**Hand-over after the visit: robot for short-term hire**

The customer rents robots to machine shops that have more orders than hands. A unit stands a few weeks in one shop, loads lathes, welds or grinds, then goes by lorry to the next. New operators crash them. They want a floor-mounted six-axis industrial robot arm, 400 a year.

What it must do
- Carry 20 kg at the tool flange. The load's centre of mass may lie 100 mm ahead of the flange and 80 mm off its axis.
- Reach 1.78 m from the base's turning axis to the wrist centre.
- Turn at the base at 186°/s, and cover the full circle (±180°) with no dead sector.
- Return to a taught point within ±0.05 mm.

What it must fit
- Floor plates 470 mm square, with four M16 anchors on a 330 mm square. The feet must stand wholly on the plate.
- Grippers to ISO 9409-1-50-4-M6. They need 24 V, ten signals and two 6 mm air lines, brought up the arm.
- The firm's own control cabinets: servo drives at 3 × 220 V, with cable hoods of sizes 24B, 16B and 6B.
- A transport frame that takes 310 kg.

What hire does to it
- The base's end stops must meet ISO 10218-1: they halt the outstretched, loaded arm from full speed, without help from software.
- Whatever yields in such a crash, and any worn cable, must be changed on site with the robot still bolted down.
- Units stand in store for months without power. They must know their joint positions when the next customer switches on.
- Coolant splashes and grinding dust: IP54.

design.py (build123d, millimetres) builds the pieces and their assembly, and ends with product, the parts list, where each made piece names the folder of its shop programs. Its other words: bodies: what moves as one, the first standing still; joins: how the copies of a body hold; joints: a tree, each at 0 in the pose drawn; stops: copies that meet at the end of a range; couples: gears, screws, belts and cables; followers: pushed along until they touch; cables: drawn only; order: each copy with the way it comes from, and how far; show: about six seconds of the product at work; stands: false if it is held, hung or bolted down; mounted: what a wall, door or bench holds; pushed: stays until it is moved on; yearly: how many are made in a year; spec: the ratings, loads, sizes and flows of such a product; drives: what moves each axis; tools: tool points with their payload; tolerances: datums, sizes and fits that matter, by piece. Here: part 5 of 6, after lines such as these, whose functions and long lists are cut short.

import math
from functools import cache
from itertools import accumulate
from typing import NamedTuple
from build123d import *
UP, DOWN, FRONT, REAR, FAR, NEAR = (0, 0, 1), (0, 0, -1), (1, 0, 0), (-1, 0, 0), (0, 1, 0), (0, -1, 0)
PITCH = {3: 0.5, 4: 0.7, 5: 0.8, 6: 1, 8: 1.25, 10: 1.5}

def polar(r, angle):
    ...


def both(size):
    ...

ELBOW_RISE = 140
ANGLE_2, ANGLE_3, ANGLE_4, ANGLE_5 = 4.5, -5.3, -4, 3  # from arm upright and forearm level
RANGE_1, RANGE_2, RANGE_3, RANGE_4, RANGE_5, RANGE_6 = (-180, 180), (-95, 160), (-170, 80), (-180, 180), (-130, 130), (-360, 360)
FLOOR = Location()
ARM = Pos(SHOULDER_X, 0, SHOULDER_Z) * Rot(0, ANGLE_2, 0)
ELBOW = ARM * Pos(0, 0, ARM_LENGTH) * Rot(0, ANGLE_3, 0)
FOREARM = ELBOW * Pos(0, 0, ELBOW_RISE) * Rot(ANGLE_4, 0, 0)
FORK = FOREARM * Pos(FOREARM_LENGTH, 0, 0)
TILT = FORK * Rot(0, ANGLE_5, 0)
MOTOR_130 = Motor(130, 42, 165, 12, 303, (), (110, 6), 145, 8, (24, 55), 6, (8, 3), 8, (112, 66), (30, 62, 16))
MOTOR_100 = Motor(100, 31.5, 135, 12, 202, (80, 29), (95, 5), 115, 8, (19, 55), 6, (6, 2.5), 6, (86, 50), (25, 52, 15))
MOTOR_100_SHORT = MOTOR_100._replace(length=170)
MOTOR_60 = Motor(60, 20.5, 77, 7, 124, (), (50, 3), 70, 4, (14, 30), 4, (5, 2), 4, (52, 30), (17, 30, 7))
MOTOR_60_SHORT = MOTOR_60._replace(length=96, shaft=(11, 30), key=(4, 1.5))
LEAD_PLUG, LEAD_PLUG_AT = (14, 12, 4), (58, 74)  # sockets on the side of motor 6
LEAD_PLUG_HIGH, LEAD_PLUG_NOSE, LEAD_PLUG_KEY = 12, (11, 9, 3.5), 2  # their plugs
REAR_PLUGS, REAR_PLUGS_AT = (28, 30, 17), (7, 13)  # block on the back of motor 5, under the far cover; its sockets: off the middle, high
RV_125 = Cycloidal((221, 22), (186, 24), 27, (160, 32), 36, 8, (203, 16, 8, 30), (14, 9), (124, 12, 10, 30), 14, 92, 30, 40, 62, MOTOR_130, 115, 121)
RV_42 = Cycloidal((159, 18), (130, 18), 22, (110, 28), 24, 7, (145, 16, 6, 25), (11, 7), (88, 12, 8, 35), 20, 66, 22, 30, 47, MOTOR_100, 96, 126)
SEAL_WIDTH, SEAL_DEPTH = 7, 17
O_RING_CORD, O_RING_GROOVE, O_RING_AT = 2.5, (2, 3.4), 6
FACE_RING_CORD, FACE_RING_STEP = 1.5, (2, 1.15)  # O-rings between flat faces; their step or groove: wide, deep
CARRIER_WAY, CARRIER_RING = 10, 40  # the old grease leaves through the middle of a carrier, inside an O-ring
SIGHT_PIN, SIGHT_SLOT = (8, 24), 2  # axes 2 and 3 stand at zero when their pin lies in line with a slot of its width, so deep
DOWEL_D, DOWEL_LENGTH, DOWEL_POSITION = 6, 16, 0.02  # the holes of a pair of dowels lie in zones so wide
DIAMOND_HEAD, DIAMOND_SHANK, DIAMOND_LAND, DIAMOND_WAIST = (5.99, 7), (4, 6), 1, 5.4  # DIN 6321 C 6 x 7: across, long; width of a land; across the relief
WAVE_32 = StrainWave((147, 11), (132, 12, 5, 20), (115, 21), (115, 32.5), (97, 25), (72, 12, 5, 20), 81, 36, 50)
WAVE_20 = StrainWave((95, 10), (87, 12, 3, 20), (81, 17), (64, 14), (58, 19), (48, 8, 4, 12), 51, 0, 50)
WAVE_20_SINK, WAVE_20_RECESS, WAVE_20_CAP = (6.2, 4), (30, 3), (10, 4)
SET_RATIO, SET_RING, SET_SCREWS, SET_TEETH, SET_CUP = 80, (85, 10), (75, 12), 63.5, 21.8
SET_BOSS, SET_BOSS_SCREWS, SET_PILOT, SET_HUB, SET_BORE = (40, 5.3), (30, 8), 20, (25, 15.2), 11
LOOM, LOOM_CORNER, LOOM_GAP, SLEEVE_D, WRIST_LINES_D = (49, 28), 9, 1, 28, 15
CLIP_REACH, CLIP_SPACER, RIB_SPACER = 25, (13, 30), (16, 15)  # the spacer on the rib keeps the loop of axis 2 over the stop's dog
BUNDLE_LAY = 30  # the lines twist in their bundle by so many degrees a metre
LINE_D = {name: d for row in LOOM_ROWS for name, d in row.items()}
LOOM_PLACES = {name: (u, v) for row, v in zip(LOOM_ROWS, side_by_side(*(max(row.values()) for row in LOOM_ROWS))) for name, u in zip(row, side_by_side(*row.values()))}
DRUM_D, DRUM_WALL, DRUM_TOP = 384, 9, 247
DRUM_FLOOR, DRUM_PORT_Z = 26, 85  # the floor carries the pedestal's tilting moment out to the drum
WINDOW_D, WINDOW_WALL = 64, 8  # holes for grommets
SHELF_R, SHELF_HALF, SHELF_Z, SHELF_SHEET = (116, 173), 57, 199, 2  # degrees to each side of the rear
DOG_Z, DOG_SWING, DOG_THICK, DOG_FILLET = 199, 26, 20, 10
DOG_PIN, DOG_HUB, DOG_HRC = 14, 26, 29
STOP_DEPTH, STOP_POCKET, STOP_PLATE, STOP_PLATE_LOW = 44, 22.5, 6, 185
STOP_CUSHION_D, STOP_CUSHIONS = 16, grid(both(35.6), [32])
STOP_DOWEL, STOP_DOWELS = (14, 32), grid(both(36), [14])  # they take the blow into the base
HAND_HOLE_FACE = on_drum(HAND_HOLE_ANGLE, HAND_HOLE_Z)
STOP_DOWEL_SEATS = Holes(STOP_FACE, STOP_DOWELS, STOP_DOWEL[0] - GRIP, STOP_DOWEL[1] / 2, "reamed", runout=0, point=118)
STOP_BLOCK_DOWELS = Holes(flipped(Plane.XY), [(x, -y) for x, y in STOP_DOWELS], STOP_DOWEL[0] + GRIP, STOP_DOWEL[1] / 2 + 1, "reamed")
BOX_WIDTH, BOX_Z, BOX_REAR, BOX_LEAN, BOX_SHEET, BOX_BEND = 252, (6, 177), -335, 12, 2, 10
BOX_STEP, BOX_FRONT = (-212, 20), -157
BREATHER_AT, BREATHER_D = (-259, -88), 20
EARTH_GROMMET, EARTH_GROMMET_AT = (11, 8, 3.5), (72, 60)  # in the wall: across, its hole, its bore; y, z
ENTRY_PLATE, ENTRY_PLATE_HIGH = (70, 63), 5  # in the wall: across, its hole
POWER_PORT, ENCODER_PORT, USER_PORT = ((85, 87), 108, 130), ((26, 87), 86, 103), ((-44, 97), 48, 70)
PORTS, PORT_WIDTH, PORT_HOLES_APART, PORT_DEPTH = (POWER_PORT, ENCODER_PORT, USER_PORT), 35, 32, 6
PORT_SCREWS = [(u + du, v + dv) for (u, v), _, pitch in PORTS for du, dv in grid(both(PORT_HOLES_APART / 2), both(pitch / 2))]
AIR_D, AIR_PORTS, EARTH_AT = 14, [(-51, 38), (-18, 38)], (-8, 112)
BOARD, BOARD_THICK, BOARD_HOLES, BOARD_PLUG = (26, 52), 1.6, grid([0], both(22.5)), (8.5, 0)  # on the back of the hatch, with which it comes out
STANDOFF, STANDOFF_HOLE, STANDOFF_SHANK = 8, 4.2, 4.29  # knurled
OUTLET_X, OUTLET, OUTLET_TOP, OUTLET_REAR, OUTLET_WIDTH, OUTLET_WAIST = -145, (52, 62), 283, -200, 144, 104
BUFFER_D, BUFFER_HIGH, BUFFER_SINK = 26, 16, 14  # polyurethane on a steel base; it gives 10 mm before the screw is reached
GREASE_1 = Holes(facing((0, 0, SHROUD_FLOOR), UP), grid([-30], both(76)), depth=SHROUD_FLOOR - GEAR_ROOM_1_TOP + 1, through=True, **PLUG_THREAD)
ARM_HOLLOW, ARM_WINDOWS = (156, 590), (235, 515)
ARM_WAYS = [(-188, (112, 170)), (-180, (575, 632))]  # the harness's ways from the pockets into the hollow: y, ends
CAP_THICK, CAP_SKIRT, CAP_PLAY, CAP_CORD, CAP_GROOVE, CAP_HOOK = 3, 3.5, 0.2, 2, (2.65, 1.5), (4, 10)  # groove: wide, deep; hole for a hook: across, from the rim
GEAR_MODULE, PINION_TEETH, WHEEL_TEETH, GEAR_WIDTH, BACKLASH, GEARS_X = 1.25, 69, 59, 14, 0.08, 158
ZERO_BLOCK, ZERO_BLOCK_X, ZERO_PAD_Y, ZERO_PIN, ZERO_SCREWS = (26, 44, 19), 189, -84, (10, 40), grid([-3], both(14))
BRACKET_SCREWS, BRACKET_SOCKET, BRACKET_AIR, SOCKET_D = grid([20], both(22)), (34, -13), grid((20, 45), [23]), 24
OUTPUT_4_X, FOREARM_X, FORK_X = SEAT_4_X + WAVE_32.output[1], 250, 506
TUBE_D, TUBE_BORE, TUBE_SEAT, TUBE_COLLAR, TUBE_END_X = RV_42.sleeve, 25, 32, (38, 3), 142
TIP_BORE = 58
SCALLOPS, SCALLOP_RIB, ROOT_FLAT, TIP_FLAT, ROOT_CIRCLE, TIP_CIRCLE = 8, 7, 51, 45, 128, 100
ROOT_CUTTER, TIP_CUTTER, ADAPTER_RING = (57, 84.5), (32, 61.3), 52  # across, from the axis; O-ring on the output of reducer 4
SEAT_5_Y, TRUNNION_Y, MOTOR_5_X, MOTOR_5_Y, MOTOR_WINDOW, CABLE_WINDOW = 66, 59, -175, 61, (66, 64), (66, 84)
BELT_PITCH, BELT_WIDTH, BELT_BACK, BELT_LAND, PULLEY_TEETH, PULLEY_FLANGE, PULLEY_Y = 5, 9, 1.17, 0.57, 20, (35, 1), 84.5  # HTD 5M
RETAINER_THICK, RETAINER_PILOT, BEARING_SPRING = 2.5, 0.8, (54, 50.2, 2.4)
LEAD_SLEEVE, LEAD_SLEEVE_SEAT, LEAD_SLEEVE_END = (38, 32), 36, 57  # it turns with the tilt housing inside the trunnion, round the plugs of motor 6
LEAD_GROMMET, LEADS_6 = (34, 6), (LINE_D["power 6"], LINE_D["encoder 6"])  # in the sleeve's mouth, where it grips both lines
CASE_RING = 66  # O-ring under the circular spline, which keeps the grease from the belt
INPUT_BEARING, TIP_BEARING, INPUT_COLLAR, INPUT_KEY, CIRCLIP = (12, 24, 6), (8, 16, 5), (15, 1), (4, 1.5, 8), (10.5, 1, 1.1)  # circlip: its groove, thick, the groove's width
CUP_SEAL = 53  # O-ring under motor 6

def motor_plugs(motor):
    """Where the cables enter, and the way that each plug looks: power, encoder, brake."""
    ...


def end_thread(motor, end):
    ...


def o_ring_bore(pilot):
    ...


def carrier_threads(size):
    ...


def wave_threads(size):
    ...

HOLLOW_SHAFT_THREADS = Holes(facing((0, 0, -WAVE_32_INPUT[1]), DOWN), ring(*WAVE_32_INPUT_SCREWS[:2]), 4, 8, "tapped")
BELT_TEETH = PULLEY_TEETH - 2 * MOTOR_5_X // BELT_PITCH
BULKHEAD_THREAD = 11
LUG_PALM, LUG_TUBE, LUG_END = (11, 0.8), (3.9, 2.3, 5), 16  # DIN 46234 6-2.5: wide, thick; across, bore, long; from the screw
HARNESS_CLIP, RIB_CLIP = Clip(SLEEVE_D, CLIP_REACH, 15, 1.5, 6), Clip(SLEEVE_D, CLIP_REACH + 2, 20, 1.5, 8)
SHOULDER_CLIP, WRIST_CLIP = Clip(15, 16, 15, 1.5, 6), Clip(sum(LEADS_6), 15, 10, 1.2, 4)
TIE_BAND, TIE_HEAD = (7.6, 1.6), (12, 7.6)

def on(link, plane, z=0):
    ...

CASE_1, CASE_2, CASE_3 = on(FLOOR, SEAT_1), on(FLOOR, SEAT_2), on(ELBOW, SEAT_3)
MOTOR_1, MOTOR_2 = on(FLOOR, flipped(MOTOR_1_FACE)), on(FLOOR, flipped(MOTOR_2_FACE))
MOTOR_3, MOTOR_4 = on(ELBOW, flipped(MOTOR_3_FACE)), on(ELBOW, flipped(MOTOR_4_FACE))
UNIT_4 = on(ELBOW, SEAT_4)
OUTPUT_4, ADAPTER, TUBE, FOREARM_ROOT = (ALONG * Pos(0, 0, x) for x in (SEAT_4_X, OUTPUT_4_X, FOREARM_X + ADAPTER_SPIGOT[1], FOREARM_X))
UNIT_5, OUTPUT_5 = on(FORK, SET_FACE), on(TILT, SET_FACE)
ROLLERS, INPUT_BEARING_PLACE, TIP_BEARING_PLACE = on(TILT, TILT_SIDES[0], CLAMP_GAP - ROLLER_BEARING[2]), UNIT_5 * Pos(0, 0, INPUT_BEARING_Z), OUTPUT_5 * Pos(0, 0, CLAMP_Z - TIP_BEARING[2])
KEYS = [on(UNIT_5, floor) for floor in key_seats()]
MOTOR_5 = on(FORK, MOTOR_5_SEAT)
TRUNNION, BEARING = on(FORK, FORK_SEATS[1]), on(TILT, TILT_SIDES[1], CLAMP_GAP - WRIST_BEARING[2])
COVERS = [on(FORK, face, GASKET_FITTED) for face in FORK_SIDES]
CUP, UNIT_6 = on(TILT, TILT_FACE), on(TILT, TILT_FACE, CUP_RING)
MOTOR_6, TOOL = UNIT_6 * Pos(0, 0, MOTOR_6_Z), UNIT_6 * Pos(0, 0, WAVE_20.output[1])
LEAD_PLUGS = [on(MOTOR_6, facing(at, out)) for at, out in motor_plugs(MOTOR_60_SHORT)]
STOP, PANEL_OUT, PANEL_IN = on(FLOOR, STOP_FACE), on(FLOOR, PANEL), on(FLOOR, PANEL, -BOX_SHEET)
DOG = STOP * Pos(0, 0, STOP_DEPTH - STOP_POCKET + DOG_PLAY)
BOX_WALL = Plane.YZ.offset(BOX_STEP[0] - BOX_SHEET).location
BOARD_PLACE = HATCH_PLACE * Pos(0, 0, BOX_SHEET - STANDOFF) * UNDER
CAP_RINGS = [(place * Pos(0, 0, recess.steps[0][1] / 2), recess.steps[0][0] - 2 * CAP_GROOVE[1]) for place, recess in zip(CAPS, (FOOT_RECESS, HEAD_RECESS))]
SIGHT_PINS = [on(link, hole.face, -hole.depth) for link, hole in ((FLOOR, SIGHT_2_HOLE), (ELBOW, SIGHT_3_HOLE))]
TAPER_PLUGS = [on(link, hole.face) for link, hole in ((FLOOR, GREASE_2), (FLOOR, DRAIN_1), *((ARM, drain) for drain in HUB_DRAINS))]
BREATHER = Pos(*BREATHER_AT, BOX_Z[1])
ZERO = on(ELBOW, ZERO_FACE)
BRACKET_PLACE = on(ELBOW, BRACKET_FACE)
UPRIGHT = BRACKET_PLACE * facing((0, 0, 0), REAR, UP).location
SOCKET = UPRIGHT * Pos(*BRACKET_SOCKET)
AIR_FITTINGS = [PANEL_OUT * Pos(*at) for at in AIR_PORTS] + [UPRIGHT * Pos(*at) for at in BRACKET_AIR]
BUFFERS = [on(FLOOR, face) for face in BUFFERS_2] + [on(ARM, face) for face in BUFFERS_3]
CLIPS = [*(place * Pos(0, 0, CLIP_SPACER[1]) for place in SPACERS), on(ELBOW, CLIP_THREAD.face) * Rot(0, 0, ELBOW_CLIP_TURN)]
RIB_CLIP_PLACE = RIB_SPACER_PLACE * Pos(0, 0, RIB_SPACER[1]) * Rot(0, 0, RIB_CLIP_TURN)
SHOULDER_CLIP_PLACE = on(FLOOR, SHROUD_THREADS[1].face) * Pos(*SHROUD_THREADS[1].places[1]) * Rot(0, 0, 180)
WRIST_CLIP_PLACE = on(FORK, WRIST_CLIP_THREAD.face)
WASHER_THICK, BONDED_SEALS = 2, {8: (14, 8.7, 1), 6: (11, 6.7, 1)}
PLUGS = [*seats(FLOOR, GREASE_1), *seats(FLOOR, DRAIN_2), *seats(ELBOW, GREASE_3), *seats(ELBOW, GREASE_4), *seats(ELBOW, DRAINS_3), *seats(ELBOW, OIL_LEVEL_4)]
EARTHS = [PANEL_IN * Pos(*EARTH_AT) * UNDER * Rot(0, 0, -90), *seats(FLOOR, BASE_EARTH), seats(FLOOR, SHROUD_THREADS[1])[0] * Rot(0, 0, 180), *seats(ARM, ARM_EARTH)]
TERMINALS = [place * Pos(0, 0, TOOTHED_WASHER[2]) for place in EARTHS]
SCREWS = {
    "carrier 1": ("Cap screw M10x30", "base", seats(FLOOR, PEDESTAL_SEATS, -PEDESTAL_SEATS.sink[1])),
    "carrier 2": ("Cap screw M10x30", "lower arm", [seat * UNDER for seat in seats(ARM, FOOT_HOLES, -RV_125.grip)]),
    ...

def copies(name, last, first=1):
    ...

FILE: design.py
def fasteners(key):
    """The copies of one set of screws."""
    kind, _, places = SCREWS[key]
    before = sum(len(p) for k, _, p in list(SCREWS.values())[:list(SCREWS).index(key)] if k == kind)
    return copies(kind, before + len(places), before + 1)


def motor_case(name, n=1):
    return [f"{name} motor {part}-{n}" for part in ("frame", "stator", "brake", "encoder")] + copies(f"{name} motor bearing", 2 * n, 2 * n - 1)


def whole_motor(name, n=1):
    return motor_case(name, n) + [f"{name} motor rotor-{n}"]


def reducer_case(name, n=1):
    return [f"{name} reducer case-{n}"] + copies(f"{name} reducer bearing", 2 * n, 2 * n - 1)


def reducer_carrier(name, n=1):
    return [f"{name} reducer carrier-{n}"] + copies(f"{name} reducer disc", 2 * n, 2 * n - 1) + copies(f"{name} reducer crankshaft", 3 * n, 3 * n - 2)


def whole_wave(name):
    return [f"{name} reducer {part}-1" for part in ("housing", "output", "wave generator")]


def spot(place, at=(0, 0, 0)):
    return [round(v, 3) for v in (place * Pos(*at)).position]


def way(place, along=UP):
    return [round(v, 6) for v in (place * Pos(*along)).position - place.position]


# ================================================================ pieces
ORANGE, DARK, BLACK = "#f29a12 paint", "#2c2c2f paint", "#18181a paint"
IRON, ALLOY, BAR, STEEL = "ductile iron", "aluminium A356", "aluminium 6061-T6", "mild steel S235"
MADE = {
    "Base": (IRON, DARK), "Stop block": ("steel C45", DARK), "Stop dog": ("alloy steel 42CrMo4", "blackened steel"), "Stop plate": ("structural steel S355", DARK),
    "Box shell": (STEEL, DARK), "Box floor": (STEEL, DARK), "Box frame": (STEEL, DARK), "Connector panel": (STEEL, DARK),
    "Battery hatch": (STEEL, "light grey paint"), "Battery board": ("FR4", "green plastic"),
    "Turntable": (IRON, ORANGE), "Cable plate": ("rubber NBR", "#38383b rubber"),
    "Lower arm": (IRON, ORANGE), "Shoulder cap": (BAR, ORANGE), "Elbow cap": (BAR, ORANGE),
    "Elbow housing": (IRON, ORANGE), "Pinion": ("alloy steel 42CrMo4", "steel"), "Gear wheel": ("alloy steel 42CrMo4", "steel"),
    "Zero block": (STEEL, "blackened steel"), "User bracket": (STEEL, BLACK),
    "Forearm adapter": (BAR, ORANGE), "Cable tube": ("alloy steel 42CrMo4", "blackened steel"), "Forearm": (ALLOY, ORANGE),
    "Fork": (ALLOY, ORANGE), "Side cover": (ALLOY, ORANGE), "Motor plate": (BAR, "aluminium"), "Trunnion": ("steel C45", "blackened steel"),
    "Tilt housing": (ALLOY, ORANGE), "Motor cup": (BAR, ORANGE), "Tool flange": ("alloy steel 42CrMo4", "blackened steel"), "Cover gasket": ("rubber NBR", "black rubber"), "Tie bracket": (STEEL, BLACK),
    "Well cover": (STEEL, DARK), "Box wall": (STEEL, DARK), "Panel gasket": ("rubber NBR", "black rubber"), "Hatch gasket": ("rubber NBR", "black rubber"),
    "Spline case": ("steel C45", "blackened steel"), "Spline clamp": ("steel C45", "steel"), "Input shaft": ("alloy steel 42CrMo4", "steel"), "Input cap": (BAR, "aluminium"),
    "Bearing retainer": ("steel C45", "steel"), "Roller presser": (STEEL, "blackened steel"), "Bearing presser": (STEEL, "blackened steel"), "Lead sleeve": (BAR, "aluminium"), "Loop shelf": (STEEL, DARK),
}


def tapped(holes):
    return [{"male": False, "d": holes.d, "pitch": holes.pitch, "from": spot(holes.face.location, at), "to": spot(holes.face.location, (*at, -holes.depth))} for at in holes.places]


def dowelled(holes):
    """Two dowel holes that share a load, placed from their face and from each other."""
    axes = [spot(holes.face.location, (*at, -holes.depth / 2)) for at in holes.places]
    return {"datums": [spot(holes.face.location, (0, holes.places[0][1])), axes[0]], "features": [{"at": at, "position": DOWEL_POSITION} for at in axes]}


def thread(male, d, pitch, start, end):
    return [{"male": male, "d": d, "pitch": pitch, "from": [0, 0, start], "to": [0, 0, end]}]


def bought(name, material, finish, grams, threads=None):
    return {"bought": name, "material": material, "finish": finish, "grams": grams, **({"threads": threads} if threads else {})}


def motor_pieces(name, motor, rating, grams):
    unit = f"AC servo motor {motor.side:g} mm 220 V {rating} with 24 V brake, absolute encoder, shaft seal and thermal protector"
    parts = {"frame": ("aluminium", BLACK, 0.26), "stator": ("steel", "copper", 0.38), "rotor": ("steel", "steel", 0.19), "bearing": ("steel", "steel", 0.015), "brake": ("steel", "zinc steel", 0.12), "encoder": ("plastic", "black plastic", 0.02)}
    return {f"{name} motor {part}": bought(unit, material, finish, round(share * grams), part == "rotor" and tapped(end_thread(motor, motor.shaft[1]))) for part, (material, finish, share) in parts.items()}


def cycloidal_pieces(name, size, rating, grams):
    unit = f"cycloidal reducer {rating} N m, ratio {size.ratio}"
    parts = {"case": 0.29, "carrier": 0.42, "disc": 0.06, "crankshaft": 0.03, "bearing": 0.02, "input gear": 0.04}
    return {f"{name} reducer {part}": bought(unit, "steel", ORANGE if part == "case" else "steel", round(share * grams), part == "carrier" and tapped(carrier_threads(size))) for part, share in parts.items()}


def wave_pieces(name, size, kind, grams, finish="steel", input_threads=None):
    unit = f"strain wave reducer size {kind}, ratio {size.ratio}, with crossed roller bearing and seals"
    return {f"{name} reducer housing": bought(unit, "steel", finish, grams[0]), f"{name} reducer output": bought(unit, "steel", finish, grams[1], tapped(wave_threads(size))),
            f"{name} reducer wave generator": bought(unit, "steel", "steel", grams[2], input_threads)}


def bulkhead_pieces(name, unit, d, pitch, nut, material, finish, grams):
    return {name: bought(unit, material, finish, grams, thread(True, d, pitch, 0, -BULKHEAD_THREAD)), f"{name} nut": bought(f"lock nut M{d}x{pitch}", "brass", "nickel", grams // 7, thread(False, d, pitch, 0, nut))}


SCREW_STANDARDS = {"Cap": "ISO4762", "Button": "ISO7380", "Countersunk": "ISO10642"}
PIECES = {
    **{name: {"folder": name.lower().replace(" ", "_"), "material": material, "finish": finish} for name, (material, finish) in MADE.items()},
    **{kind: {"bought": f"{SCREW_STANDARDS[kind.split()[0]]} {kind.split()[-1]}", "finish": "blackened steel"} for kind, _, _ in SCREWS.values()},
    **motor_pieces("Main", MOTOR_130, "4 kW", 15000), **motor_pieces("Elbow", MOTOR_100, "2 kW", 7000), **motor_pieces("Roll", MOTOR_100_SHORT, "1 kW", 5600),
    **motor_pieces("Tilt", MOTOR_60, "400 W", 1700), **motor_pieces("Flange", MOTOR_60_SHORT, "200 W", 1100),
    **cycloidal_pieces("Large", RV_125, 1225, 14000), **cycloidal_pieces("Elbow", RV_42, 412, 6300),
    **wave_pieces("Roll", WAVE_32, "32 hollow shaft", (2500, 590, 590), input_threads=tapped(HOLLOW_SHAFT_THREADS)),
    **{f"Tilt reducer {part}": bought(f"strain wave reducer, cup component set 25, {SET_RATIO} to 1, 63 N m, hub turned inward", material, "steel", grams)
       for part, material, grams in (("circular spline", "cast iron", 210), ("flexspline", "alloy steel", 84), ("wave generator", "bearing steel", 126))},
    **wave_pieces("Flange", WAVE_20, "20", (620, 210, 140), "blackened steel"),
    "Driving pulley": bought(f"timing pulley HTD 5M {PULLEY_TEETH} teeth with hub and one flange, bore 14 keyed", "aluminium", "aluminium", 30),
    "Driven pulley": bought(f"timing pulley HTD 5M {PULLEY_TEETH} teeth with one flange, bore 12 keyed", "aluminium", "aluminium", 16),
    "Belt": bought(f"timing belt HTD {BELT_TEETH * BELT_PITCH}-5M-{BELT_WIDTH}", "rubber CR", "black rubber", 16),
    "Pulley washer": bought("shaft end washer 4.5 x 20 x 2", "steel", "zinc steel", 5), "Pinion washer": bought("shaft end washer 6.6 x 28 x 2", "steel", "zinc steel", 9),
    **{f"{name} bearing {ring_name} ring": bought(kind, "steel", "steel", round(share * grams, 1)) for ring_name, share in (("inner", 0.3), ("outer", 0.7))
       for name, kind, grams in (("Wrist", "ball bearing 6810-2RS", 52), ("Roller", "crossed roller bearing RA 7008 UU, 70 x 86 x 8, sealed", 100), ("Input", "ball bearing 6901-2RS", 11), ("Tip", "ball bearing 688-2Z", 4))},
    "Bearing spring": bought("narrow wave spring {1} x {0}, free height 4.3, 90 N at {2}".format(*BEARING_SPRING), "spring steel", "steel", 1.2),
    "Power plug": bought("straight keyed motor plug, 6 contacts, 250 V 6 A", "PA6", "black plastic", 3), "Encoder plug": bought("straight keyed encoder plug, 6 contacts and shield", "PA6", "black plastic", 3),
    "Key": bought("parallel key DIN6885 A {0} x {0} x {2}, steel C45".format(*INPUT_KEY), "steel", "steel", 0.9),
    "Circlip": {**bought("shaft circlip DIN 471 {} x {}, groove {} x {}".format(SET_BORE, CIRCLIP[1], *CIRCLIP[::2]), "spring steel", "blackened steel", 0.4), "flexible": True},
    "Root washer": bought("hardened washer ISO 7092 8, 300 HV", "steel", "blackened steel", 1.5), "Tip washer": bought("hardened washer ISO 7092 5, 300 HV", "steel", "blackened steel", 0.33),
    "Large lip seal": bought(f"shaft seal DIN 3760 A {RV_125.sleeve}x{RV_125.seal}x{SEAL_WIDTH}", "rubber FKM", "black rubber", 18),
    "Small lip seal": bought(f"shaft seal DIN 3760 A {RV_42.sleeve}x{RV_42.seal}x{SEAL_WIDTH}", "rubber FKM", "black rubber", 11),
    **{f"{name} O-ring": {"bought": f"ORING {o_ring_bore(pilot)}x{O_RING_CORD}"} for name, pilot in (("Large", RV_125.pilot[0]), ("Small", RV_42.pilot[0]), ("Roll reducer", WAVE_32.rear[0]), ("Flange reducer", WAVE_20.rear[0]))},
    **{f"{name} O-ring": {"bought": f"ORING {inside:g}x{cord}"} for name, inside, cord in (("Roll motor", MOTOR_100.pilot[0], FACE_RING_CORD), ("Adapter", ADAPTER_RING, FACE_RING_CORD), ("Flange motor", CUP_SEAL, FACE_RING_CORD), ("Tilt reducer", CASE_RING, FACE_RING_CORD),
                                                                                         ("Carrier", CARRIER_RING, O_RING_CORD), ("Shoulder cap", CAP_RINGS[0][1], CAP_CORD), ("Elbow cap", CAP_RINGS[1][1], CAP_CORD))},
    "Sealing cap": bought("sealing cap {} x {}".format(*WAVE_20_CAP), "rubber NBR", "black rubber", 0.4),
    **{f"{name} bonded seal": bought("bonded seal M{0}, {2} x {1} x {3}, nitrile, 400 bar".format(d, *BONDED_SEALS[d]), "steel", "zinc steel", 0.5) for name, d in (("Large", 8), ("Small", 6))},
    "Sealing ring": bought("flat sealing ring DIN 7603 10 x 14 x 1, copper, for M10", "copper", "copper", 0.64),
    "Grease plug": bought("screw plug DIN 908 M10x1", "steel", "blackened steel", 6, thread(True, 10, 1, -1.5, -8)),
    "Taper plug": bought("taper screw plug DIN 906 M10x1 with sealant", "steel", "blackened steel", 4, thread(True, 10, 1, 0, -8)),
    "Buffer": bought(f"polyurethane buffer {BUFFER_D} x {BUFFER_HIGH}, 95 Shore A, on a steel base", "polyurethane rubber", "light grey plastic", 15),
    "Stop pad": bought(f"cellular polyurethane buffer {STOP_CUSHION_D} x {DOG_THICK}, 0.65 g/cm3", "polyurethane foam rubber", "#d8d8b0 plastic", 2.6),
    "Stop dowel": bought("hardened dowel pin {} m6 x {}, steel, DIN 6325".format(*STOP_DOWEL), "hardened steel, 60 HRC", "steel", 38),
    "Diamond pin": bought(f"diamond locating pin DIN 6321 C {DOWEL_D} x {DIAMOND_HEAD[1]}, head g6, shank {DIAMOND_SHANK[0]} n6", "hardened steel, 60 HRC", "steel", 1.6),
    "Dowel": {"bought": f"ISO2338 {DOWEL_D}x{DOWEL_LENGTH}"}, "Dog pin": bought(f"hardened dowel pin {DOG_PIN} m6 x {STOP_DEPTH + STOP_PLATE}, steel, DIN 6325", "hardened steel, 60 HRC", "blackened steel", 60),
    "Zero pin": {"bought": "ISO2338 {}x{}".format(*ZERO_PIN), "finish": "blackened steel"}, "Sight pin": {"bought": "ISO2338 {}x{}".format(*SIGHT_PIN), "finish": "blackened steel"},

    "Wave washer": bought("wave spring washer DIN 137 B 14, 15 x 28 x 1.6, free height 3", "spring steel", "zinc steel", 5.5), "Earth nut": {"bought": "ISO4032 M6"}, "Toothed washer": bought("toothed lock washer DIN 6798 A 6.4", "spring steel", "zinc steel", 0.4),
    "Earth terminal": bought("bare ring terminal DIN 46234 6-2.5, for one wire of 2.5 mm2 on M6", "copper, tinned", "tin", 1), "Collar sleeve": bought("collar sleeve M4, 6 x 2.5, collar 10", "steel", "zinc steel", 0.8),
    **{f"{name} socket": bought(f"heavy-duty connector {kind}, in a bulkhead housing with gasket and two levers, IP65", "aluminium", "#38383b paint", grams)
       for name, kind, grams in (("Power", "24B, power inlet from the cabinet, 40 A and 16 A contacts", 330), ("Encoder", "16B, socket with 72 contacts", 250), ("User", "6B, socket with 24 contacts", 160))},
    "Clinch nut": {"bought": "CLINCH M4"},
    "Board standoff": bought(f"blind self-clinching standoff M3x{STANDOFF}", "steel", "light grey paint", 0.9, thread(False, 3, PITCH[3], 1, STANDOFF)),
    "Hatch standoff": bought(f"self-clinching standoff M3x{STANDOFF}", "steel", "zinc steel", 0.8, thread(False, 3, PITCH[3], 0, STANDOFF)),
    **bulkhead_pieces("Air fitting", "bulkhead push-in fitting for 6 mm tube", AIR_D, 1, 4, "brass", "nickel", 24),
    **bulkhead_pieces("Breather", "breather vent M20", BREATHER_D, 1.5, 5, "PA6", "black plastic", 28),
    **bulkhead_pieces("Tool socket", "circular panel socket, 12 contacts", SOCKET_D, 1.5, 5, "zinc", "black plastic", 48),
    **{f"{name} clip": bought(f"P-clip {math.ceil(size.d)} x {size.wide} with rubber liner, M{size.screw}", "steel", "black rubber", grams) for name, size, grams in (("Harness", HARNESS_CLIP, 22), ("Rib", RIB_CLIP, 29), ("Shoulder", SHOULDER_CLIP, 13))},
    "Wrist clip": bought(f"P-clip {WRIST_CLIP.d} mm, nylon", "PA6", "black plastic", 1.1), "Clip spacer": bought("plain spacer M6, {} x {}".format(*CLIP_SPACER), "aluminium", "aluminium", 8),
    "Rib spacer": bought("plain spacer M8, {} x {}".format(*RIB_SPACER), "aluminium", "aluminium", 5.6),
    "Lead grommet": bought("split cable grommet {} for lines of {} and {}".format(LEAD_GROMMET[0], *LEADS_6), "rubber EPDM", "black rubber", 7),
    "Earth grommet": bought("rubber grommet {1} x {2}, for 2 mm sheet".format(*EARTH_GROMMET), "rubber EPDM", "black rubber", 0.35),
    "Forearm grommet": bought(f"split cable grommet {TIP_BORE} x {WRIST_LINES_D}", "rubber EPDM", "black rubber", 35), "Cable tie": bought(f"cable tie {TIE_BAND[0]} wide", "PA6", "black plastic", 3),
    "Grommet": bought(f"blind grommet {WINDOW_D}", "rubber EPDM", "black rubber", 21), "Base grommet": bought(f"open grommet {WINDOW_D}", "rubber EPDM", "black rubber", 12),
    "Entry plate": bought(f"round membrane cable entry plate for a hole of {ENTRY_PLATE[1]}, {len(LINE_D)} lines, with strain relief, IP66", "rubber EPDM", "black rubber", 30),
}

# ================================================================ bodies and joints
BODIES = {
    "base": ["Base-1", "Diamond pin-1", *reducer_carrier("Large")],
    "stop dog": ["Stop dog-1"],
    "turntable": ["Turntable-1", "Cable plate-1", *reducer_case("Large"), *reducer_case("Large", 2), *copies("Large O-ring", 2), *copies("Large lip seal", 2), *motor_case("Main"), *motor_case("Main", 2),
                  *copies("Buffer", 2), *copies("Grease plug", 3), *copies("Sealing ring", 3), "Taper plug-1", *copies("Collar sleeve", 4), "Tie bracket-1", "Cable tie-1", "Rib spacer-1", "Rib clip-1", "Shoulder clip-1", "Sight pin-1", "Toothed washer-3", "Earth terminal-3"],
    "rotor 1": ["Main motor rotor-1", "Large reducer input gear-1", "Large bonded seal-1"],
    "rotor 2": ["Main motor rotor-2", "Large reducer input gear-2", "Large bonded seal-2"],
    "lower arm": ["Lower arm-1", "Shoulder cap-1", "Elbow cap-1", *reducer_carrier("Large", 2), *reducer_carrier("Elbow"), *copies("Diamond pin", 3, 2), *copies("Grommet", 2), *copies("Buffer", 4, 3), "Toothed washer-4", "Earth terminal-4",
                  "Shoulder cap O-ring-1", "Elbow cap O-ring-1", *copies("Carrier O-ring", 3, 2), *copies("Taper plug", 4, 3), *copies("Clip spacer", 2), *copies("Harness clip", 2)],
    "elbow": ["Elbow housing-1", *reducer_case("Elbow"), "Small O-ring-1", *copies("Small lip seal", 2), *motor_case("Elbow"), *motor_case("Roll"), "Roll reducer housing-1", "Roll reducer O-ring-1", "Roll motor O-ring-1",
              *copies("Grease plug", 8, 4), *copies("Sealing ring", 8, 4), "Harness clip-3", "Sight pin-2", "Zero block-1", "Zero pin-1", "User bracket-1", "Tool socket-1", "Tool socket nut-1", *copies("Air fitting", 4, 3), *copies("Air fitting nut", 4, 3)],
    "rotor 3": ["Elbow motor rotor-1", "Elbow reducer input gear-1", "Small bonded seal-1"],
    "rotor 4": ["Roll motor rotor-1", "Pinion-1", "Pinion washer-1"],
    "input 4": ["Roll reducer wave generator-1", "Gear wheel-1"],
    "forearm": ["Forearm-1", "Forearm adapter-1", "Cable tube-1", "Roll reducer output-1", *copies("Dowel", 2), "Fork-1", *copies("Side cover", 2), "Motor plate-1", *motor_case("Tilt"), "Belt-1",
                "Spline case-1", "Tilt reducer O-ring-1", "Tilt reducer circular spline-1", "Input cap-1", "Input bearing outer ring-1", "Roller bearing inner ring-1", "Trunnion-1", "Wrist bearing inner ring-1", "Forearm grommet-1",
                "Bearing retainer-1", "Bearing spring-1", *copies("Cover gasket", 2), "Wrist clip-1", "Adapter O-ring-1", *copies("Root washer", SCALLOPS), *copies("Tip washer", SCALLOPS)],
    "rotor 5": ["Tilt motor rotor-1", "Driving pulley-1", "Pulley washer-1"],
    "input 5": ["Tilt reducer wave generator-1", "Input shaft-1", *copies("Key", 2), "Circlip-1", "Input bearing inner ring-1", "Tip bearing inner ring-1", "Driven pulley-1", "Pulley washer-2"],
    "tilt": ["Tilt housing-1", "Tilt reducer flexspline-1", "Spline clamp-1", "Tip bearing outer ring-1", "Roller bearing outer ring-1", "Wrist bearing outer ring-1", "Lead grommet-1", "Motor cup-1", *motor_case("Flange"),
             "Roller presser-1", "Bearing presser-1", "Power plug-1", "Encoder plug-1", "Lead sleeve-1", "Flange motor O-ring-1", "Flange reducer housing-1", "Flange reducer O-ring-1"],
    "rotor 6": ["Flange motor rotor-1", "Flange reducer wave generator-1"],
    "flange": ["Tool flange-1", "Flange reducer output-1", "Sealing cap-1"],
}
for key, (_, body, _) in SCREWS.items():
    BODIES[body] += fasteners(key)


def hinge(name, parent, child, place, along, limits=None, drawn=0, **more):
    return {"name": name, "type": "hinge", "on": parent, "moves": child, "at": spot(place), "axis": way(place, along), **({"range": [limit - drawn for limit in limits]} if limits else {}), **more}


JOINTS = [
    hinge("axis 1", "base", "turntable", CASE_1, DOWN, RANGE_1),
    hinge("axis 2", "turntable", "lower arm", CASE_2, DOWN, RANGE_2, ANGLE_2),
    hinge("axis 3", "lower arm", "elbow", CASE_3, DOWN, RANGE_3, ANGLE_3),
    hinge("axis 4", "elbow", "forearm", UNIT_4, UP, RANGE_4, ANGLE_4),
    hinge("axis 5", "forearm", "tilt", UNIT_5, DOWN, RANGE_5, ANGLE_5),
    hinge("axis 6", "tilt", "flange", UNIT_6, UP, RANGE_6),
    hinge("rotor 1", "turntable", "rotor 1", MOTOR_1, DOWN), hinge("rotor 2", "turntable", "rotor 2", MOTOR_2, DOWN), hinge("rotor 3", "elbow", "rotor 3", MOTOR_3, DOWN),
    hinge("input 4", "elbow", "input 4", UNIT_4, UP), hinge("rotor 4", "elbow", "rotor 4", MOTOR_4, UP),
    hinge("input 5", "forearm", "input 5", UNIT_5, DOWN), hinge("rotor 5", "forearm", "rotor 5", MOTOR_5, DOWN), hinge("rotor 6", "tilt", "rotor 6", MOTOR_6, UP),
    hinge("stop dog", "base", "stop dog", DOG, UP, both(DOG_SWING), holds_by=["Wave washer-1", "Stop dog-1"]),
]
COUPLES = [
    {"follows": "rotor 1", "drive": "axis 1", "ratio": -RV_125.ratio, "between": ["Large reducer input gear-1", "Large reducer crankshaft-1"], "unit": True},
    {"follows": "rotor 2", "drive": "axis 2", "ratio": RV_125.ratio, "between": ["Large reducer input gear-2", "Large reducer crankshaft-4"], "unit": True},
    {"follows": "rotor 3", "drive": "axis 3", "ratio": -RV_42.ratio, "between": ["Elbow reducer input gear-1", "Elbow reducer crankshaft-1"], "unit": True},
    {"follows": "input 4", "drive": "axis 4", "ratio": -WAVE_32.ratio, "between": ["Roll reducer wave generator-1", "Roll reducer output-1"], "unit": True},
    {"follows": "rotor 4", "drive": "input 4", "ratio": -WHEEL_TEETH / PINION_TEETH, "between": ["Pinion-1", "Gear wheel-1"]},
    {"follows": "input 5", "drive": "axis 5", "ratio": -SET_RATIO, "between": ["Tilt reducer wave generator-1", "Tilt reducer flexspline-1"], "unit": True},
    {"follows": "rotor 5", "drive": "input 5", "between": ["Driving pulley-1", "Driven pulley-1"], "belt": "Belt-1"},
    {"follows": "rotor 6", "drive": "axis 6", "ratio": -WAVE_20.ratio, "between": ["Flange reducer wave generator-1", "Flange reducer output-1"], "unit": True},
]
# Rated and peak torque are the lesser of the reducer's rating and what the motor gives through it.
DRIVES = [{"joint": f"axis {k + 1}", "by": [f"{name} motor stator-{n}", f"{name} motor rotor-{n}"], "rated": rated, "peak": peak, "speed": speed, "brake": True} for k, (name, n, rated, peak, speed) in enumerate([
    ("Main", 1, 1225, 3060, 186), ("Main", 2, 1225, 3060, 186), ("Elbow", 1, 412, 1029, 212), ("Roll", 1, 76, 216, 480), ("Tilt", 1, 63, 137, 412), ("Flange", 1, 22, 56, 705)])]
CLINCH_NUTS = copies("Clinch nut", len(PORT_SCREWS))
JOINS = [
    *([f"Box {part}-1", "Box shell-1", "weld"] for part in ("floor", "wall", "frame")), ["Box wall-1", "Box floor-1", "weld"], ["Earth grommet-1", "Box wall-1", "snap"],
    *([name, "Connector panel-1", "press"] for name in CLINCH_NUTS + copies("Hatch standoff", 2)), *([name, "Battery hatch-1", "press"] for name in copies("Board standoff", 2)),
    ["Dog pin-1", "Stop block-1", "press"], *([name, "Base-1", "press"] for name in copies("Stop dowel", 2)), *([name, "Stop block-1", "glue"] for name in copies("Stop pad", 2)),
    ["Zero pin-1", "Zero block-1", "press"], ["Sight pin-1", "Turntable-1", "press"], ["Sight pin-2", "Elbow housing-1", "press"],
    *([f"Diamond pin-{k + 1}", host, "press"] for k, host in enumerate(("Base-1", "Lower arm-1", "Lower arm-1"))),
    *([f"Dowel-{k + 1}", host, "press"] for k, host in enumerate(("Forearm adapter-1", "Forearm-1"))),
    *([seal, "Turntable-1", "press"] for seal in copies("Large lip seal", 2)), *([seal, "Elbow housing-1", "press"] for seal in copies("Small lip seal", 2)),
    *([f"{name} cap O-ring-1", host, "press"] for name in ("Shoulder", "Elbow") for host in (f"{name} cap-1", "Lower arm-1")), *([grommet, "Lower arm-1", "snap"] for grommet in copies("Grommet", 2)),
    ["Base grommet-1", "Base-1", "snap"], ["Entry plate-1", "Box wall-1", "snap"], ["Cable tie-1", "Tie bracket-1", "tie"],
    ["Cable tube-1", "Forearm adapter-1", "press"], ["Forearm grommet-1", "Forearm-1", "press"], ["Sealing cap-1", "Flange reducer output-1", "press"],
    *([f"{name} plug-1", "Flange motor frame-1", "press"] for name in ("Power", "Encoder")), ["Lead sleeve-1", "Tilt housing-1", "press"], ["Lead grommet-1", "Lead sleeve-1", "press"],
    *([f"{name} bearing outer ring-1", host, "press"] for name, host in (("Wrist", "Tilt housing-1"), ("Roller", "Tilt housing-1"), ("Input", "Input cap-1"), ("Tip", "Spline clamp-1"))),
    ["Circlip-1", "Input shaft-1", "snap"],
]


# ================================================================ order of assembly
def put(names, place, along=UP, travel=60):
    return {"put": [names] if isinstance(names, str) else names, "from": way(place, along), "travel": travel}


def screw_in(*keys):
    return [put(fasteners(key), SCREWS[key][2][0], UP, int(SCREWS[key][0].rpartition("x")[2]) + SCREW_WAY.get(key, 25)) for key in keys]


def screw_round(key, washer, link):
    """Washers and screws round a tube, each of which comes in from the side."""
    length, steps = int(SCREWS[key][0].rpartition("x")[2]), []
    for k, (name, seat) in enumerate(zip(fasteners(key), SCREWS[key][2])):
        outward = way(link, tuple((link.inverse() * seat).position)[:2] + (0,))
        steps += [{"put": [f"{washer}-{k + 1}"], "path": [way(seat), outward]}, {"put": [name], "path": [[(length + 2) * v for v in way(seat)], outward]}]
    return steps


def bearing(name):
    return [f"{name} bearing {part} ring-1" for part in ("inner", "outer")]


def group(name, first, *steps):
    return {"group": name, "steps": [{"put": [first] if isinstance(first, str) else first}, *steps]}


def drive_group(k, name, n, gear, seal, place):
    return group(f"drive {k}", whole_motor(name, n), put(f"{gear} reducer input gear-{n}", place, UP, 80), put(seal, place), *screw_in(f"input {k}"))


def reducer_group(k, name, n, o_ring, place):
    return group(f"reducer {k}", reducer_case(name, n) + reducer_carrier(name, n), put(o_ring, place, DOWN), put(f"Carrier O-ring-{k}", place))


def fitting(name, n, place):
    return [put(f"{name}-{n}", place, UP, 20), put(f"{name} nut-{n}", place, DOWN, 20)]


def plugs(first, last):
    return [put(f"{name}-{n}", PLUGS[n - 1], UP, 160 if n <= len(GREASE_1.places) else 20) for n in range(first, last + 1) for name in ("Sealing ring", "Grease plug")]


def cap_on(name):
    return [group(f"{name.lower()} cap", f"{name} cap-1", put(f"{name} cap O-ring-1", ARM, NEAR)), put(f"@{name.lower()} cap", ARM, NEAR, 100)]


def earth_screw(n, body):
    return [put(f"{name}-{n}", EARTHS[n - 1], UP, 20) for name in ("Toothed washer", "Earth terminal")] + screw_in(f"earth of {body}")


# The harness is drawn in link by link as the arm grows, and each line is plugged before its motor is covered; the order cannot list it
SCREW_WAY = {"loop shelf": 60, "carrier 1": 170, "motor 1": 300, "motor 2": 300, "motor 3": 230, "motor 4": 200, "retainer": 45, "output 5": 45, "motor 5": 120, "motor 6": 100}
ORDER = [
    {"put": ["Base-1"]}, put("Diamond pin-1", FLOOR, UP, 90), put(copies("Stop dowel", 2), STOP), put("Taper plug-2", TAPER_PLUGS[1], UP, 120), put("Base grommet-1", FLOOR, REAR), *earth_screw(2, "base"),
    put("Loop shelf-1", FLOOR, UP, 80), *screw_in("loop shelf"),
    reducer_group(1, "Large", 1, "Large O-ring-1", CASE_1), reducer_group(2, "Large", 2, "Large O-ring-2", CASE_2),
    group("shoulder", "Turntable-1", put("Large lip seal-1", MOTOR_1, DOWN, 200), put("Large lip seal-2", MOTOR_2, DOWN, 100),
          put("@reducer 1", CASE_1), put("@reducer 2", CASE_2, UP, 90), *screw_in("case 1", "case 2"), *plugs(1, 3), put("Taper plug-1", TAPER_PLUGS[0]), put("Sight pin-1", SIGHT_PINS[0]),
          put("Buffer-1", BUFFERS[0], UP, 20), put("Buffer-2", BUFFERS[1], UP, 15), *screw_in("buffer 1", "buffer 2")),
    put("@shoulder", FLOOR, UP, 100), *screw_in("carrier 1"),
    drive_group(1, "Main", 1, "Large", "Large bonded seal-1", MOTOR_1), put("@drive 1", MOTOR_1, DOWN, 380), *screw_in("motor 1"),
    drive_group(2, "Main", 2, "Large", "Large bonded seal-2", MOTOR_2), put("@drive 2", MOTOR_2, DOWN, 200), *screw_in("motor 2"),
    put("Cable plate-1", FLOOR), put(copies("Collar sleeve", 4), FLOOR), put("Tie bracket-1", FLOOR), *screw_in("cable plate", "tie bracket"), *earth_screw(3, "turntable"),
    put("Shoulder clip-1", SHOULDER_CLIP_PLACE), *(put(name, FLOOR, UP, 20) for name in ("Rib spacer-1", "Rib clip-1")), *screw_in("shoulder clip", "rib clip"), put("Well cover-1", on(FLOOR, HAND_HOLE_FACE)), *screw_in("well cover 1", "well cover 2"),
    group("stop", "Stop block-1", put("Dog pin-1", STOP), put(copies("Stop pad", 2), STOP), put("Stop dog-1", STOP), put("Wave washer-1", STOP), put("Stop plate-1", STOP)), put("@stop", STOP), *screw_in("stop"),
    group("box", "Box shell-1", put("Box wall-1", FLOOR, DOWN, 180), put("Box floor-1", FLOOR, DOWN), put("Box frame-1", PANEL_OUT), put("Earth grommet-1", FLOOR, FRONT), put("Entry plate-1", FLOOR, REAR, 130), *fitting("Breather", 1, BREATHER)),
    put("@box", FLOOR, REAR, 120), *screw_in("box left", "box right"),
    group("panel", "Connector panel-1", put(CLINCH_NUTS + copies("Hatch standoff", 2), PANEL_OUT, DOWN), *fitting("Air fitting", 1, PANEL_OUT), *fitting("Air fitting", 2, PANEL_OUT), *screw_in("earth stud"),
          *(put(name, EARTHS[0]) for name in ("Toothed washer-1", "Earth terminal-1", "Earth nut-1")), put(["Power socket-1", "Encoder socket-1", "User socket-1"], PANEL_OUT), *screw_in("connectors")),
    group("hatch", "Battery hatch-1", put("Hatch gasket-1", PANEL_OUT, DOWN), put(copies("Board standoff", 2), PANEL_OUT, DOWN), put("Battery board-1", PANEL_OUT, DOWN), *screw_in("board")),
    {"put": ["Cable tie-1"], "in_place": "tied"}, put("Panel gasket-1", PANEL_OUT), put("@panel", PANEL_OUT), *screw_in("panel"), put("@hatch", PANEL_OUT), *screw_in("hatch"),
    group("arm", "Lower arm-1", put(copies("Diamond pin", 3, 2), ARM, FAR), put(copies("Grommet", 2), ARM, FAR), put("Buffer-3", BUFFERS[2]), put("Buffer-4", BUFFERS[3]), *screw_in("buffer 3", "buffer 4"), *earth_screw(4, "lower arm"),
          put(copies("Taper plug", 4, 3), ARM, NEAR, 100), put(copies("Clip spacer", 2), ARM, NEAR, 100), put(copies("Harness clip", 2), ARM, NEAR), *screw_in("arm clips")),
    put("@arm", ARM, NEAR), *screw_in("carrier 2"), *cap_on("Shoulder"),
    reducer_group(3, "Elbow", 1, "Small O-ring-1", CASE_3), drive_group(3, "Elbow", 1, "Elbow", "Small bonded seal-1", MOTOR_3),
    group("drive 4", whole_motor("Roll"), put("Roll motor O-ring-1", MOTOR_4), put("Pinion-1", MOTOR_4), put("Pinion washer-1", MOTOR_4), *screw_in("pinion")),
    group("reducer 4", whole_wave("Roll"), put("Roll reducer O-ring-1", UNIT_4, DOWN), put("Gear wheel-1", UNIT_4, DOWN), *screw_in("wheel")),
    group("zero", "Zero block-1", put("Zero pin-1", ZERO, FRONT)),
    group("bracket", "User bracket-1", *fitting("Tool socket", 1, UPRIGHT), *fitting("Air fitting", 3, UPRIGHT), *fitting("Air fitting", 4, UPRIGHT)),
    group("elbow", "Elbow housing-1", put("Small lip seal-1", MOTOR_3, DOWN), put("Small lip seal-2", UNIT_4, DOWN), *plugs(4, 8), put("Sight pin-2", SIGHT_PINS[1]),
          put("@reducer 3", CASE_3, UP, 80), *screw_in("case 3"), put("@reducer 4", UNIT_4, UP, 90), *screw_in("unit 4"), put("@drive 3", MOTOR_3, DOWN, 200), *screw_in("motor 3"),
          put("@drive 4", MOTOR_4, DOWN, 100), *screw_in("motor 4"), put("@bracket", BRACKET_PLACE), *screw_in("bracket"), put("Harness clip-3", CLIPS[2]), *screw_in("elbow clip")),
    put("@elbow", ELBOW, FAR), *screw_in("carrier 3"), *cap_on("Elbow"),
    group("adapter", "Forearm adapter-1", put("Cable tube-1", ADAPTER, UP, 130), put("Dowel-1", ADAPTER), put("Adapter O-ring-1", ADAPTER, DOWN, 130)),
    put("@adapter", ADAPTER, UP, 120), *screw_in("adapter"), put("@zero", ZERO), *screw_in("zero block"),
    put("Forearm-1", ADAPTER), *screw_round("forearm", "Root washer", ADAPTER), put("Dowel-2", ADAPTER), put("Forearm grommet-1", ADAPTER),
    group("rollers", bearing("Roller"), put("Bearing retainer-1", ROLLERS, DOWN)), group("trunnion", "Trunnion-1", put("Bearing spring-1", TRUNNION, DOWN)), group("clamp 5", "Spline clamp-1", put(bearing("Tip"), UNIT_5)),
    group("tilt", "Tilt housing-1", put(bearing("Wrist"), BEARING), put("Bearing presser-1", BEARING), *screw_in("bearing presser"), put("@rollers", ROLLERS), put("Roller presser-1", ROLLERS), *screw_in("roller presser")),
    group("input 5", "Input shaft-1", put("Key-1", KEYS[0]), put("Tilt reducer wave generator-1", UNIT_5, DOWN), put("Circlip-1", UNIT_5, DOWN)), group("cap 5", "Input cap-1", put(bearing("Input"), UNIT_5, DOWN)),
    group("drive 5", whole_motor("Tilt"), put("Motor plate-1", MOTOR_5), *screw_in("motor 5"), put("Driving pulley-1", MOTOR_5), put("Pulley washer-1", MOTOR_5), *screw_in("driving pulley")),
    group("reducer 6", whole_wave("Flange"), put("Flange reducer O-ring-1", CUP, DOWN)), group("cup", "Motor cup-1", put("Flange motor O-ring-1", CUP, DOWN)),
    group("drive 6", whole_motor("Flange"), put("@cup", CUP), *screw_in("motor 6"), put("@reducer 6", CUP), *screw_in("generator 6"), put("Sealing cap-1", CUP)),
    group("wrist", "Fork-1", put("@tilt", TILT, FRONT, 130), put("Spline case-1", UNIT_5), *screw_in("spline case", "retainer"), put("@trunnion", TRUNNION), *screw_in("trunnion"),
          put("Lead sleeve-1", TRUNNION),  # while an anvil still reaches the tilt housing's boss through the spline case
          put("Tilt reducer O-ring-1", UNIT_5), put("Tilt reducer circular spline-1", UNIT_5), put("Tilt reducer flexspline-1", UNIT_5), put("@clamp 5", UNIT_5), *screw_in("output 5"), put("@input 5", UNIT_5), put("@cap 5", UNIT_5), *screw_in("unit 5"),
          {"put": ["Key-2"], "path": [[(INPUT_KEY[0] - INPUT_KEY[1] + 0.05) * v for v in way(KEYS[1])], [15 * v for v in way(UNIT_5)]]},
          put("@drive 5", MOTOR_5, UP, 180), put("Belt-1", UNIT_5), put("Driven pulley-1", UNIT_5), put("Pulley washer-2", UNIT_5), *screw_in("driven pulley"),
          *screw_in("motor plate"),  # with a spring scale drawing the plate back at 160 N, which keeps both spans of the belt taut at the peak torque of axis 5
          put("@drive 6", CUP, UP, 130), *screw_in("unit 6"), put("Tool flange-1", CUP), *screw_in("tool flange"),
          *(put(name, TRUNNION) for name in ("Power plug-1", "Encoder plug-1", "Lead grommet-1")), put("Wrist clip-1", FORK, FAR), *screw_in("wrist clip")),
    put("@wrist", ADAPTER), *screw_round("fork", "Tip washer", ADAPTER), *(put(f"{name}-{k + 1}", place) for k, place in enumerate(COVERS) for name in ("Cover gasket", "Side cover")), *screw_in("near cover", "far cover"),
]

# ================================================================ harness
def lead(body, link, *points):
    """Points of a way, each (place, heading) in the link's coordinates."""
    return [(body, Vector(spot(link, at)), Vector(way(link, heading)).normalized()) for at, heading in points]


def coil(angle, z, turn):
    """A point of the rolling loop round the pedestal."""
    return (*polar(COIL_R, angle), z), (*polar(turn, angle + 90), 0)


def into(body, motor_place, motor, plug):
    at, out = motor_plugs(motor)[plug]
    return lead(body, motor_place, (at, tuple(-v for v in out)))


def through(body, place, clip):
    """Straight through a clip."""
    return lead(body, place, *(((x, *clip.eye[1:]), REAR) for x in both(clip.wide / 2)[::-1]))


# The loom comes in at the rear, runs along the well's floor, turns up in a bend of radius 87 and returns over the shelf to the turntable's outlet.
# The bend rolls half as far as axis 1 turns, 90 degrees each way.
COIL_R, COIL_Z, COIL_BEND, COIL_RISE = -OUTLET_X, (DRUM_FLOOR + LOOM[1] / 2, SHELF_Z + SHELF_SHEET + LOOM[1] / 2), 20, 60
COIL_TIP = COIL_BEND - math.degrees((COIL_Z[1] - COIL_Z[0]) / 2 / COIL_R)
LOOM_ENTRY = lead("base", FLOOR, *(((x, 0, DRUM_PORT_Z), FRONT) for x in (BOX_STEP[0] - BOX_SHEET - ENTRY_PLATE_HIGH, 2 - DRUM_D / 2)))
LOOM_LOOP = (lead("base", FLOOR, coil(164, DRUM_PORT_Z, -1), *(coil(COIL_BEND + a, COIL_Z[0], -1) for a in (90, 45, 0)), ((*polar(COIL_R, COIL_TIP), sum(COIL_Z) / 2), UP))
             + lead("turntable", FLOOR, *(coil(COIL_BEND + a, COIL_Z[1], 1) for a in (0, 45, 90, 136)), ((OUTLET_X, 0, COIL_Z[1] + COIL_RISE), UP), ((OUTLET_X, 0, OUTLET_TOP + 22), UP)))
# The sleeve's loops at axes 2 and 3 are clamped at both ends and pass over the axis on the arm's outer side, away from the motors.
# They are 620 and 800 long, and bend on a radius of 3.5 diameters or more over the whole range.
TO_ARM = (lead("turntable", FLOOR, ((-130, -54, 374), (0.33, -0.93, 0.15)), ((-104, -112, 348), (0.27, -0.62, -0.73))) + through("turntable", RIB_CLIP_PLACE, RIB_CLIP)
          + lead("turntable", FLOOR, ((13, -304, 298), (0.82, -0.56, -0.08)), ((155, -319, 329), (0.77, 0.37, 0.52))) + lead("lower arm", ARM, ((17, -233, -60), (-0.04, 0.55, 0.83))) + through("lower arm", CLIPS[0], HARNESS_CLIP))
UP_THE_ARM = lead("lower arm", ARM, ((0, ARM_WAYS[0][0], ARM_HOLLOW[0] + 30), UP), ((0, ARM_WAYS[1][0], ARM_HOLLOW[1] - 30), UP))
TO_ELBOW = (through("lower arm", CLIPS[1], HARNESS_CLIP) + lead("lower arm", ARM, ((-19, -274, 821), (0, -0.73, 0.68)))
            + lead("elbow", ELBOW, ((79, -374, 159), (0.86, 0.06, 0.5)), ((184, -233, 171), (-0.09, 0.95, -0.29))) + through("elbow", CLIPS[2], HARNESS_CLIP))
SLEEVES = [TO_ARM[2:], TO_ELBOW]


def loom(name):
    """A line's points round axis 1; the rows of the loom lie level, and its first row is outermost in the bend."""
    (u, v), outward = LOOM_PLACES[name], [Vector(FAR)] * len(LOOM_ENTRY) + [Vector(at.X, at.Y).normalized() for _, at, _ in LOOM_LOOP]
    return [(body, at + out * u + heading.cross(out) * v, heading) for (body, at, heading), out in zip(LOOM_ENTRY + LOOM_LOOP, outward)]


def bundled(u, v, spine=TO_ARM + UP_THE_ARM + TO_ELBOW):
    """A line's points from the turntable on; it keeps its place in the bundle."""
    shift, before, points = Vector(REAR) * u + Vector(NEAR) * v, Vector(UP), []
    for body, at, heading in spine:
        if before.cross(heading).length > 1e-6:
            shift = shift.rotate(Axis((0, 0, 0), before.cross(heading)), before.get_angle(heading))
        if points:
            shift = shift.rotate(Axis((0, 0, 0), -heading), BUNDLE_LAY * (at - points[-1][1]).length / 1000)
        points.append((body, at + shift, before := heading))
    return points


def from_socket(port, u, v):
    return lead("base", PANEL_IN, ((port[0][0] + u, port[0][1] + v, -PORT_DEPTH), DOWN))


def swerve(start, end):
    """The middle of an S of two arcs."""
    (body, first, heading), (_, last, onward) = start, end
    chord, mean = (last - first).normalized(), (heading + onward).normalized()
    return [(body, (first + last) / 2, chord * 2 * mean.dot(chord) - mean)]


def from_air(k):
    return lead("base", AIR_FITTINGS[k], ((0, 0, -BULKHEAD_THREAD), DOWN))


def at_terminal(body, k):
    return lead(body, TERMINALS[k], ((LUG_END, 0, LUG_TUBE[0] / 2), REAR))


def to_motor_2(u, v, plug, *points):
    """Round the far side of the shroud, where a clip holds the three lines."""
    _, y, z = SHOULDER_CLIP.eye
    return lead("turntable", FLOOR, ((-112, 62 + v, 370 + u), (0.55, 0.83, 0.1))) + lead("turntable", SHOULDER_CLIP_PLACE, ((45, y + u, z + v), REAR), ((0, y + u, z + v), REAR)) + lead("turntable", FLOOR, *points) + into("turntable", MOTOR_2, MOTOR_130, plug)


def to_bracket(place, z):
    return lead("elbow", ELBOW, ((73, -8, z + 42), (0.15, 0.85, -0.5)), ((135, 95, z), (0.4, 0.85, 0.3))) + lead("elbow", place, ((-3, 26, -42), (0.35, -1, 0)), ((0, 0, -BULKHEAD_THREAD), UP))


def to_wrist(y, z):
    """Through the cable tube of axis 4 and the forearm's grommet."""
    return lead("elbow", ELBOW, ((86 - y / 2 - z, -16, ELBOW_RISE - 6 + z / 2), (0.47, 0.87, 0.15)), ((TUBE_END_X - 4, y, ELBOW_RISE + z), FRONT)) + lead("forearm", FOREARM, *(((x, y, z), FRONT) for x in (FOREARM_X + 10, FORK_X)))


def to_motor_5(plug):
    """Under the motor, and up to its sockets below the far cover."""
    x = MOTOR_5_X - both(REAR_PLUGS_AT[0])[plug]
    return lead("forearm", FORK, ((x - 26, 2 + 6 * plug, -37), (1, 0.15, 0)), ((x, 30, -37), FAR), ((x, 53, -37), FAR)) + into("forearm", MOTOR_5, MOTOR_60, plug)


def to_motor_6(plug):
    """Over motor 5, through the clip in the far trough, in a free loop round the trunnion, and in through the grommet to its plug."""
    (_, y, z), step, x = WRIST_CLIP.eye, sum(LEADS_6) / 2 * plug, MOTOR_5_X - 7 * plug
    root = lead("forearm", FORK, ((-200, 9 * plug - 3, 36), (1, 0.25, 0)), ((x, 30, 36), FAR), ((-146, 65 + step, 34), (1, 0.05, -0.1))) + lead("forearm", WRIST_CLIP_PLACE, ((0, y, z - LEADS_6[1] / 2 + step), REAR))
    r = 35 - step
    under, back, inward = [((-24, 77, -r), (-48, 78, -11), ((-12, 79, 9), (0.9, 0, -0.42))), ((-30, 73, -r), (-47, 72, -12), ((-24, 73, 3.5), (0.97, 0, -0.22)))][plug]
    loop = lead("forearm", FORK, ((-45, 76, r), FRONT), ((0, 76, r), FRONT), ((r, 76, 0), DOWN), ((0, 76, -r), REAR), (under, REAR), (back, UP)) + lead("tilt", TILT, inward)
    return root + loop + lead("tilt", LEAD_PLUGS[plug], *(((0, 0, z), DOWN) for z in (LEAD_SLEEVE_END - MOTOR_60.side / 2 - LEAD_PLUG[2], LEAD_PLUG_HIGH)))

LINES = {  # where each starts, and its way on from the turntable's outlet
    "power 1": (from_socket(POWER_PORT, 0, 40), into("turntable", MOTOR_1, MOTOR_130, 0)),
    "brake 1": (from_socket(POWER_PORT, 8, 28), into("turntable", MOTOR_1, MOTOR_130, 2)),
    "encoder 1": (from_socket(ENCODER_PORT, 0, 30), lead("turntable", FLOOR, ((-122, -15, 505), UP)) + into("turntable", MOTOR_1, MOTOR_130, 1)),
    "power 2": (from_socket(POWER_PORT, 0, 16), to_motor_2(0, -3, 0, ((130, 112, 400), FRONT))),
    "brake 2": (from_socket(POWER_PORT, -8, 28), to_motor_2(-2.7, 3.7, 2, ((150, 128, 400), FRONT))),
    "encoder 2": (from_socket(ENCODER_PORT, 0, 18), to_motor_2(2.7, 3.7, 1, ((110, 170, 384), (0.75, 0.65, 0)), ((164, 224, 390), (0.8, 0.6, 0.1)))),
    "power 3": (from_socket(POWER_PORT, 0, 0), bundled(-7.7, 3) + lead("elbow", ELBOW, ((44, 8, 95), (-0.4, 0.75, -0.5)), ((-4, 62, 64), (-0.8, 0.55, 0)), ((-97, 119, 72), REAR), ((-133, 119, 36), DOWN)) + into("elbow", MOTOR_3, MOTOR_100, 0)),
    "encoder 3": (from_socket(ENCODER_PORT, 0, 6), bundled(-2.1, -2.1) + lead("elbow", ELBOW, ((55, 10, 105), (-0.2, 0.85, -0.5)), ((36, 90, 60), (-0.6, 0.8, 0)), ((-90, 214, 56), (-0.9, 0.4, -0.1)), ((-124, 228, 24), DOWN)) + into("elbow", MOTOR_3, MOTOR_100, 1)),
    "power 4": (from_socket(POWER_PORT, 0, -14), bundled(0, -8.7) + lead("elbow", ELBOW, ((44, -45, 131), (-0.95, -0.2, 0.2)), ((17, -38, 137), (-0.7, 0.65, 0.2))) + into("elbow", MOTOR_4, MOTOR_100_SHORT, 0)),
    "encoder 4": (from_socket(ENCODER_PORT, 0, -6), bundled(7, -8.2) + lead("elbow", ELBOW, ((49, -31, 122), (-0.95, -0.1, -0.2)), ((-42, -48, 126), (-1, 0, 0.15))) + into("elbow", MOTOR_4, MOTOR_100_SHORT, 1)),
    "user": (from_socket(USER_PORT, 0, 0), bundled(3.2, 9.2) + to_bracket(SOCKET, 56)),
    "air 1": (from_air(0), bundled(-3.3, 9.7) + to_bracket(AIR_FITTINGS[2], 69)),
    "air 2": (from_air(1), bundled(-8.9, -5) + to_bracket(AIR_FITTINGS[3], 63)),
    "power 5": (from_socket(POWER_PORT, 0, -28), bundled(8.5, 4.7) + to_wrist(0, -3.5) + to_motor_5(0)),
    "encoder 5": (from_socket(ENCODER_PORT, 0, -18), bundled(8.9, -1.3) + to_wrist(-5, 0) + to_motor_5(1)),
    "power 6": (from_socket(POWER_PORT, 0, -40), bundled(2, 2.3) + to_wrist(0, 3.5) + to_motor_6(0)),
    "encoder 6": (from_socket(ENCODER_PORT, 0, -30), bundled(4.3, -3.2) + to_wrist(5, 0) + to_motor_6(1)),
    "turntable earth": (from_socket(POWER_PORT, 9, -48), lead("turntable", FLOOR, ((-105, 75, 345), (0.55, 0.83, 0)), ((-55, 116, 352), FRONT)) + at_terminal("turntable", 2)),
    "arm earth": (from_socket(POWER_PORT, -9, -48), bundled(10.2, -5.4, TO_ARM) + lead("lower arm", ARM, ((16, -165, 124), (0.4, 0.9, 0))) + at_terminal("lower arm", 3)),
}
# A twin lead from the battery board to the contacts of each encoder's line; its slack lets the hatch come out.
BATTERY_WIRES = [lead("base", BOARD_PLACE, ((BOARD_PLUG[0], BOARD_PLUG[1] + 2 * k - 5, BOARD_THICK + 8), UP)) + lead("base", PANEL_IN, ((-70, 40 + 3 * k, -75), (0.6, -0.8, 0)), ((-20, 40 + 3 * k, -60), (0.7, 0.7, 0.2)))
                 + [(body, at + Vector(FAR) * 3, -heading) for body, at, heading in LINES[f"encoder {k + 1}"][0]] for k in range(6)]
EARTH_WIRES = [  # to the panel's stud, and to the base
    from_socket(POWER_PORT, -9, 48) + lead("base", PANEL_IN, ((40, 148, -46), REAR), ((EARTH_AT[0], 154, -24), (-0.1, -0.1, 1))) + at_terminal("base", 0),
    from_socket(POWER_PORT, 9, 48) + lead("base", FLOOR, ((-250, 0, 140), FAR)) + lead("base", BOX_WALL, ((*EARTH_GROMMET_AT, -3), UP), ((*EARTH_GROMMET_AT, 5), UP)) + at_terminal("base", 1),
]


def cable(d, finish, points):
    return {"d": d, "finish": finish, "through": [[body, [round(v, 2) for v in at], [round(v, 4) for v in heading]] for body, at, heading in points]}


CABLES = [cable(LINE_D[name], "green plastic" if "earth" in name else "black rubber", start + swerve(start[0], loom(name)[0]) + loom(name) + end) for name, (start, end) in LINES.items()]
CABLES += [cable(2.4, "red plastic", points) for points in BATTERY_WIRES] + [cable(LINE_D["arm earth"], "green plastic", points) for points in EARTH_WIRES] + [cable(SLEEVE_D, "black plastic", points) for points in SLEEVES]

product = {
    "name": "Six-axis industrial robot arm, 20 kg, 1780 mm",
    "yearly": 400,
    "pieces": PIECES,
    "bodies": BODIES,
    "joins": JOINS,
    "tolerances": {"Base": dowelled(STOP_DOWEL_SEATS), "Stop block": dowelled(STOP_BLOCK_DOWELS)},
    "joints": JOINTS,
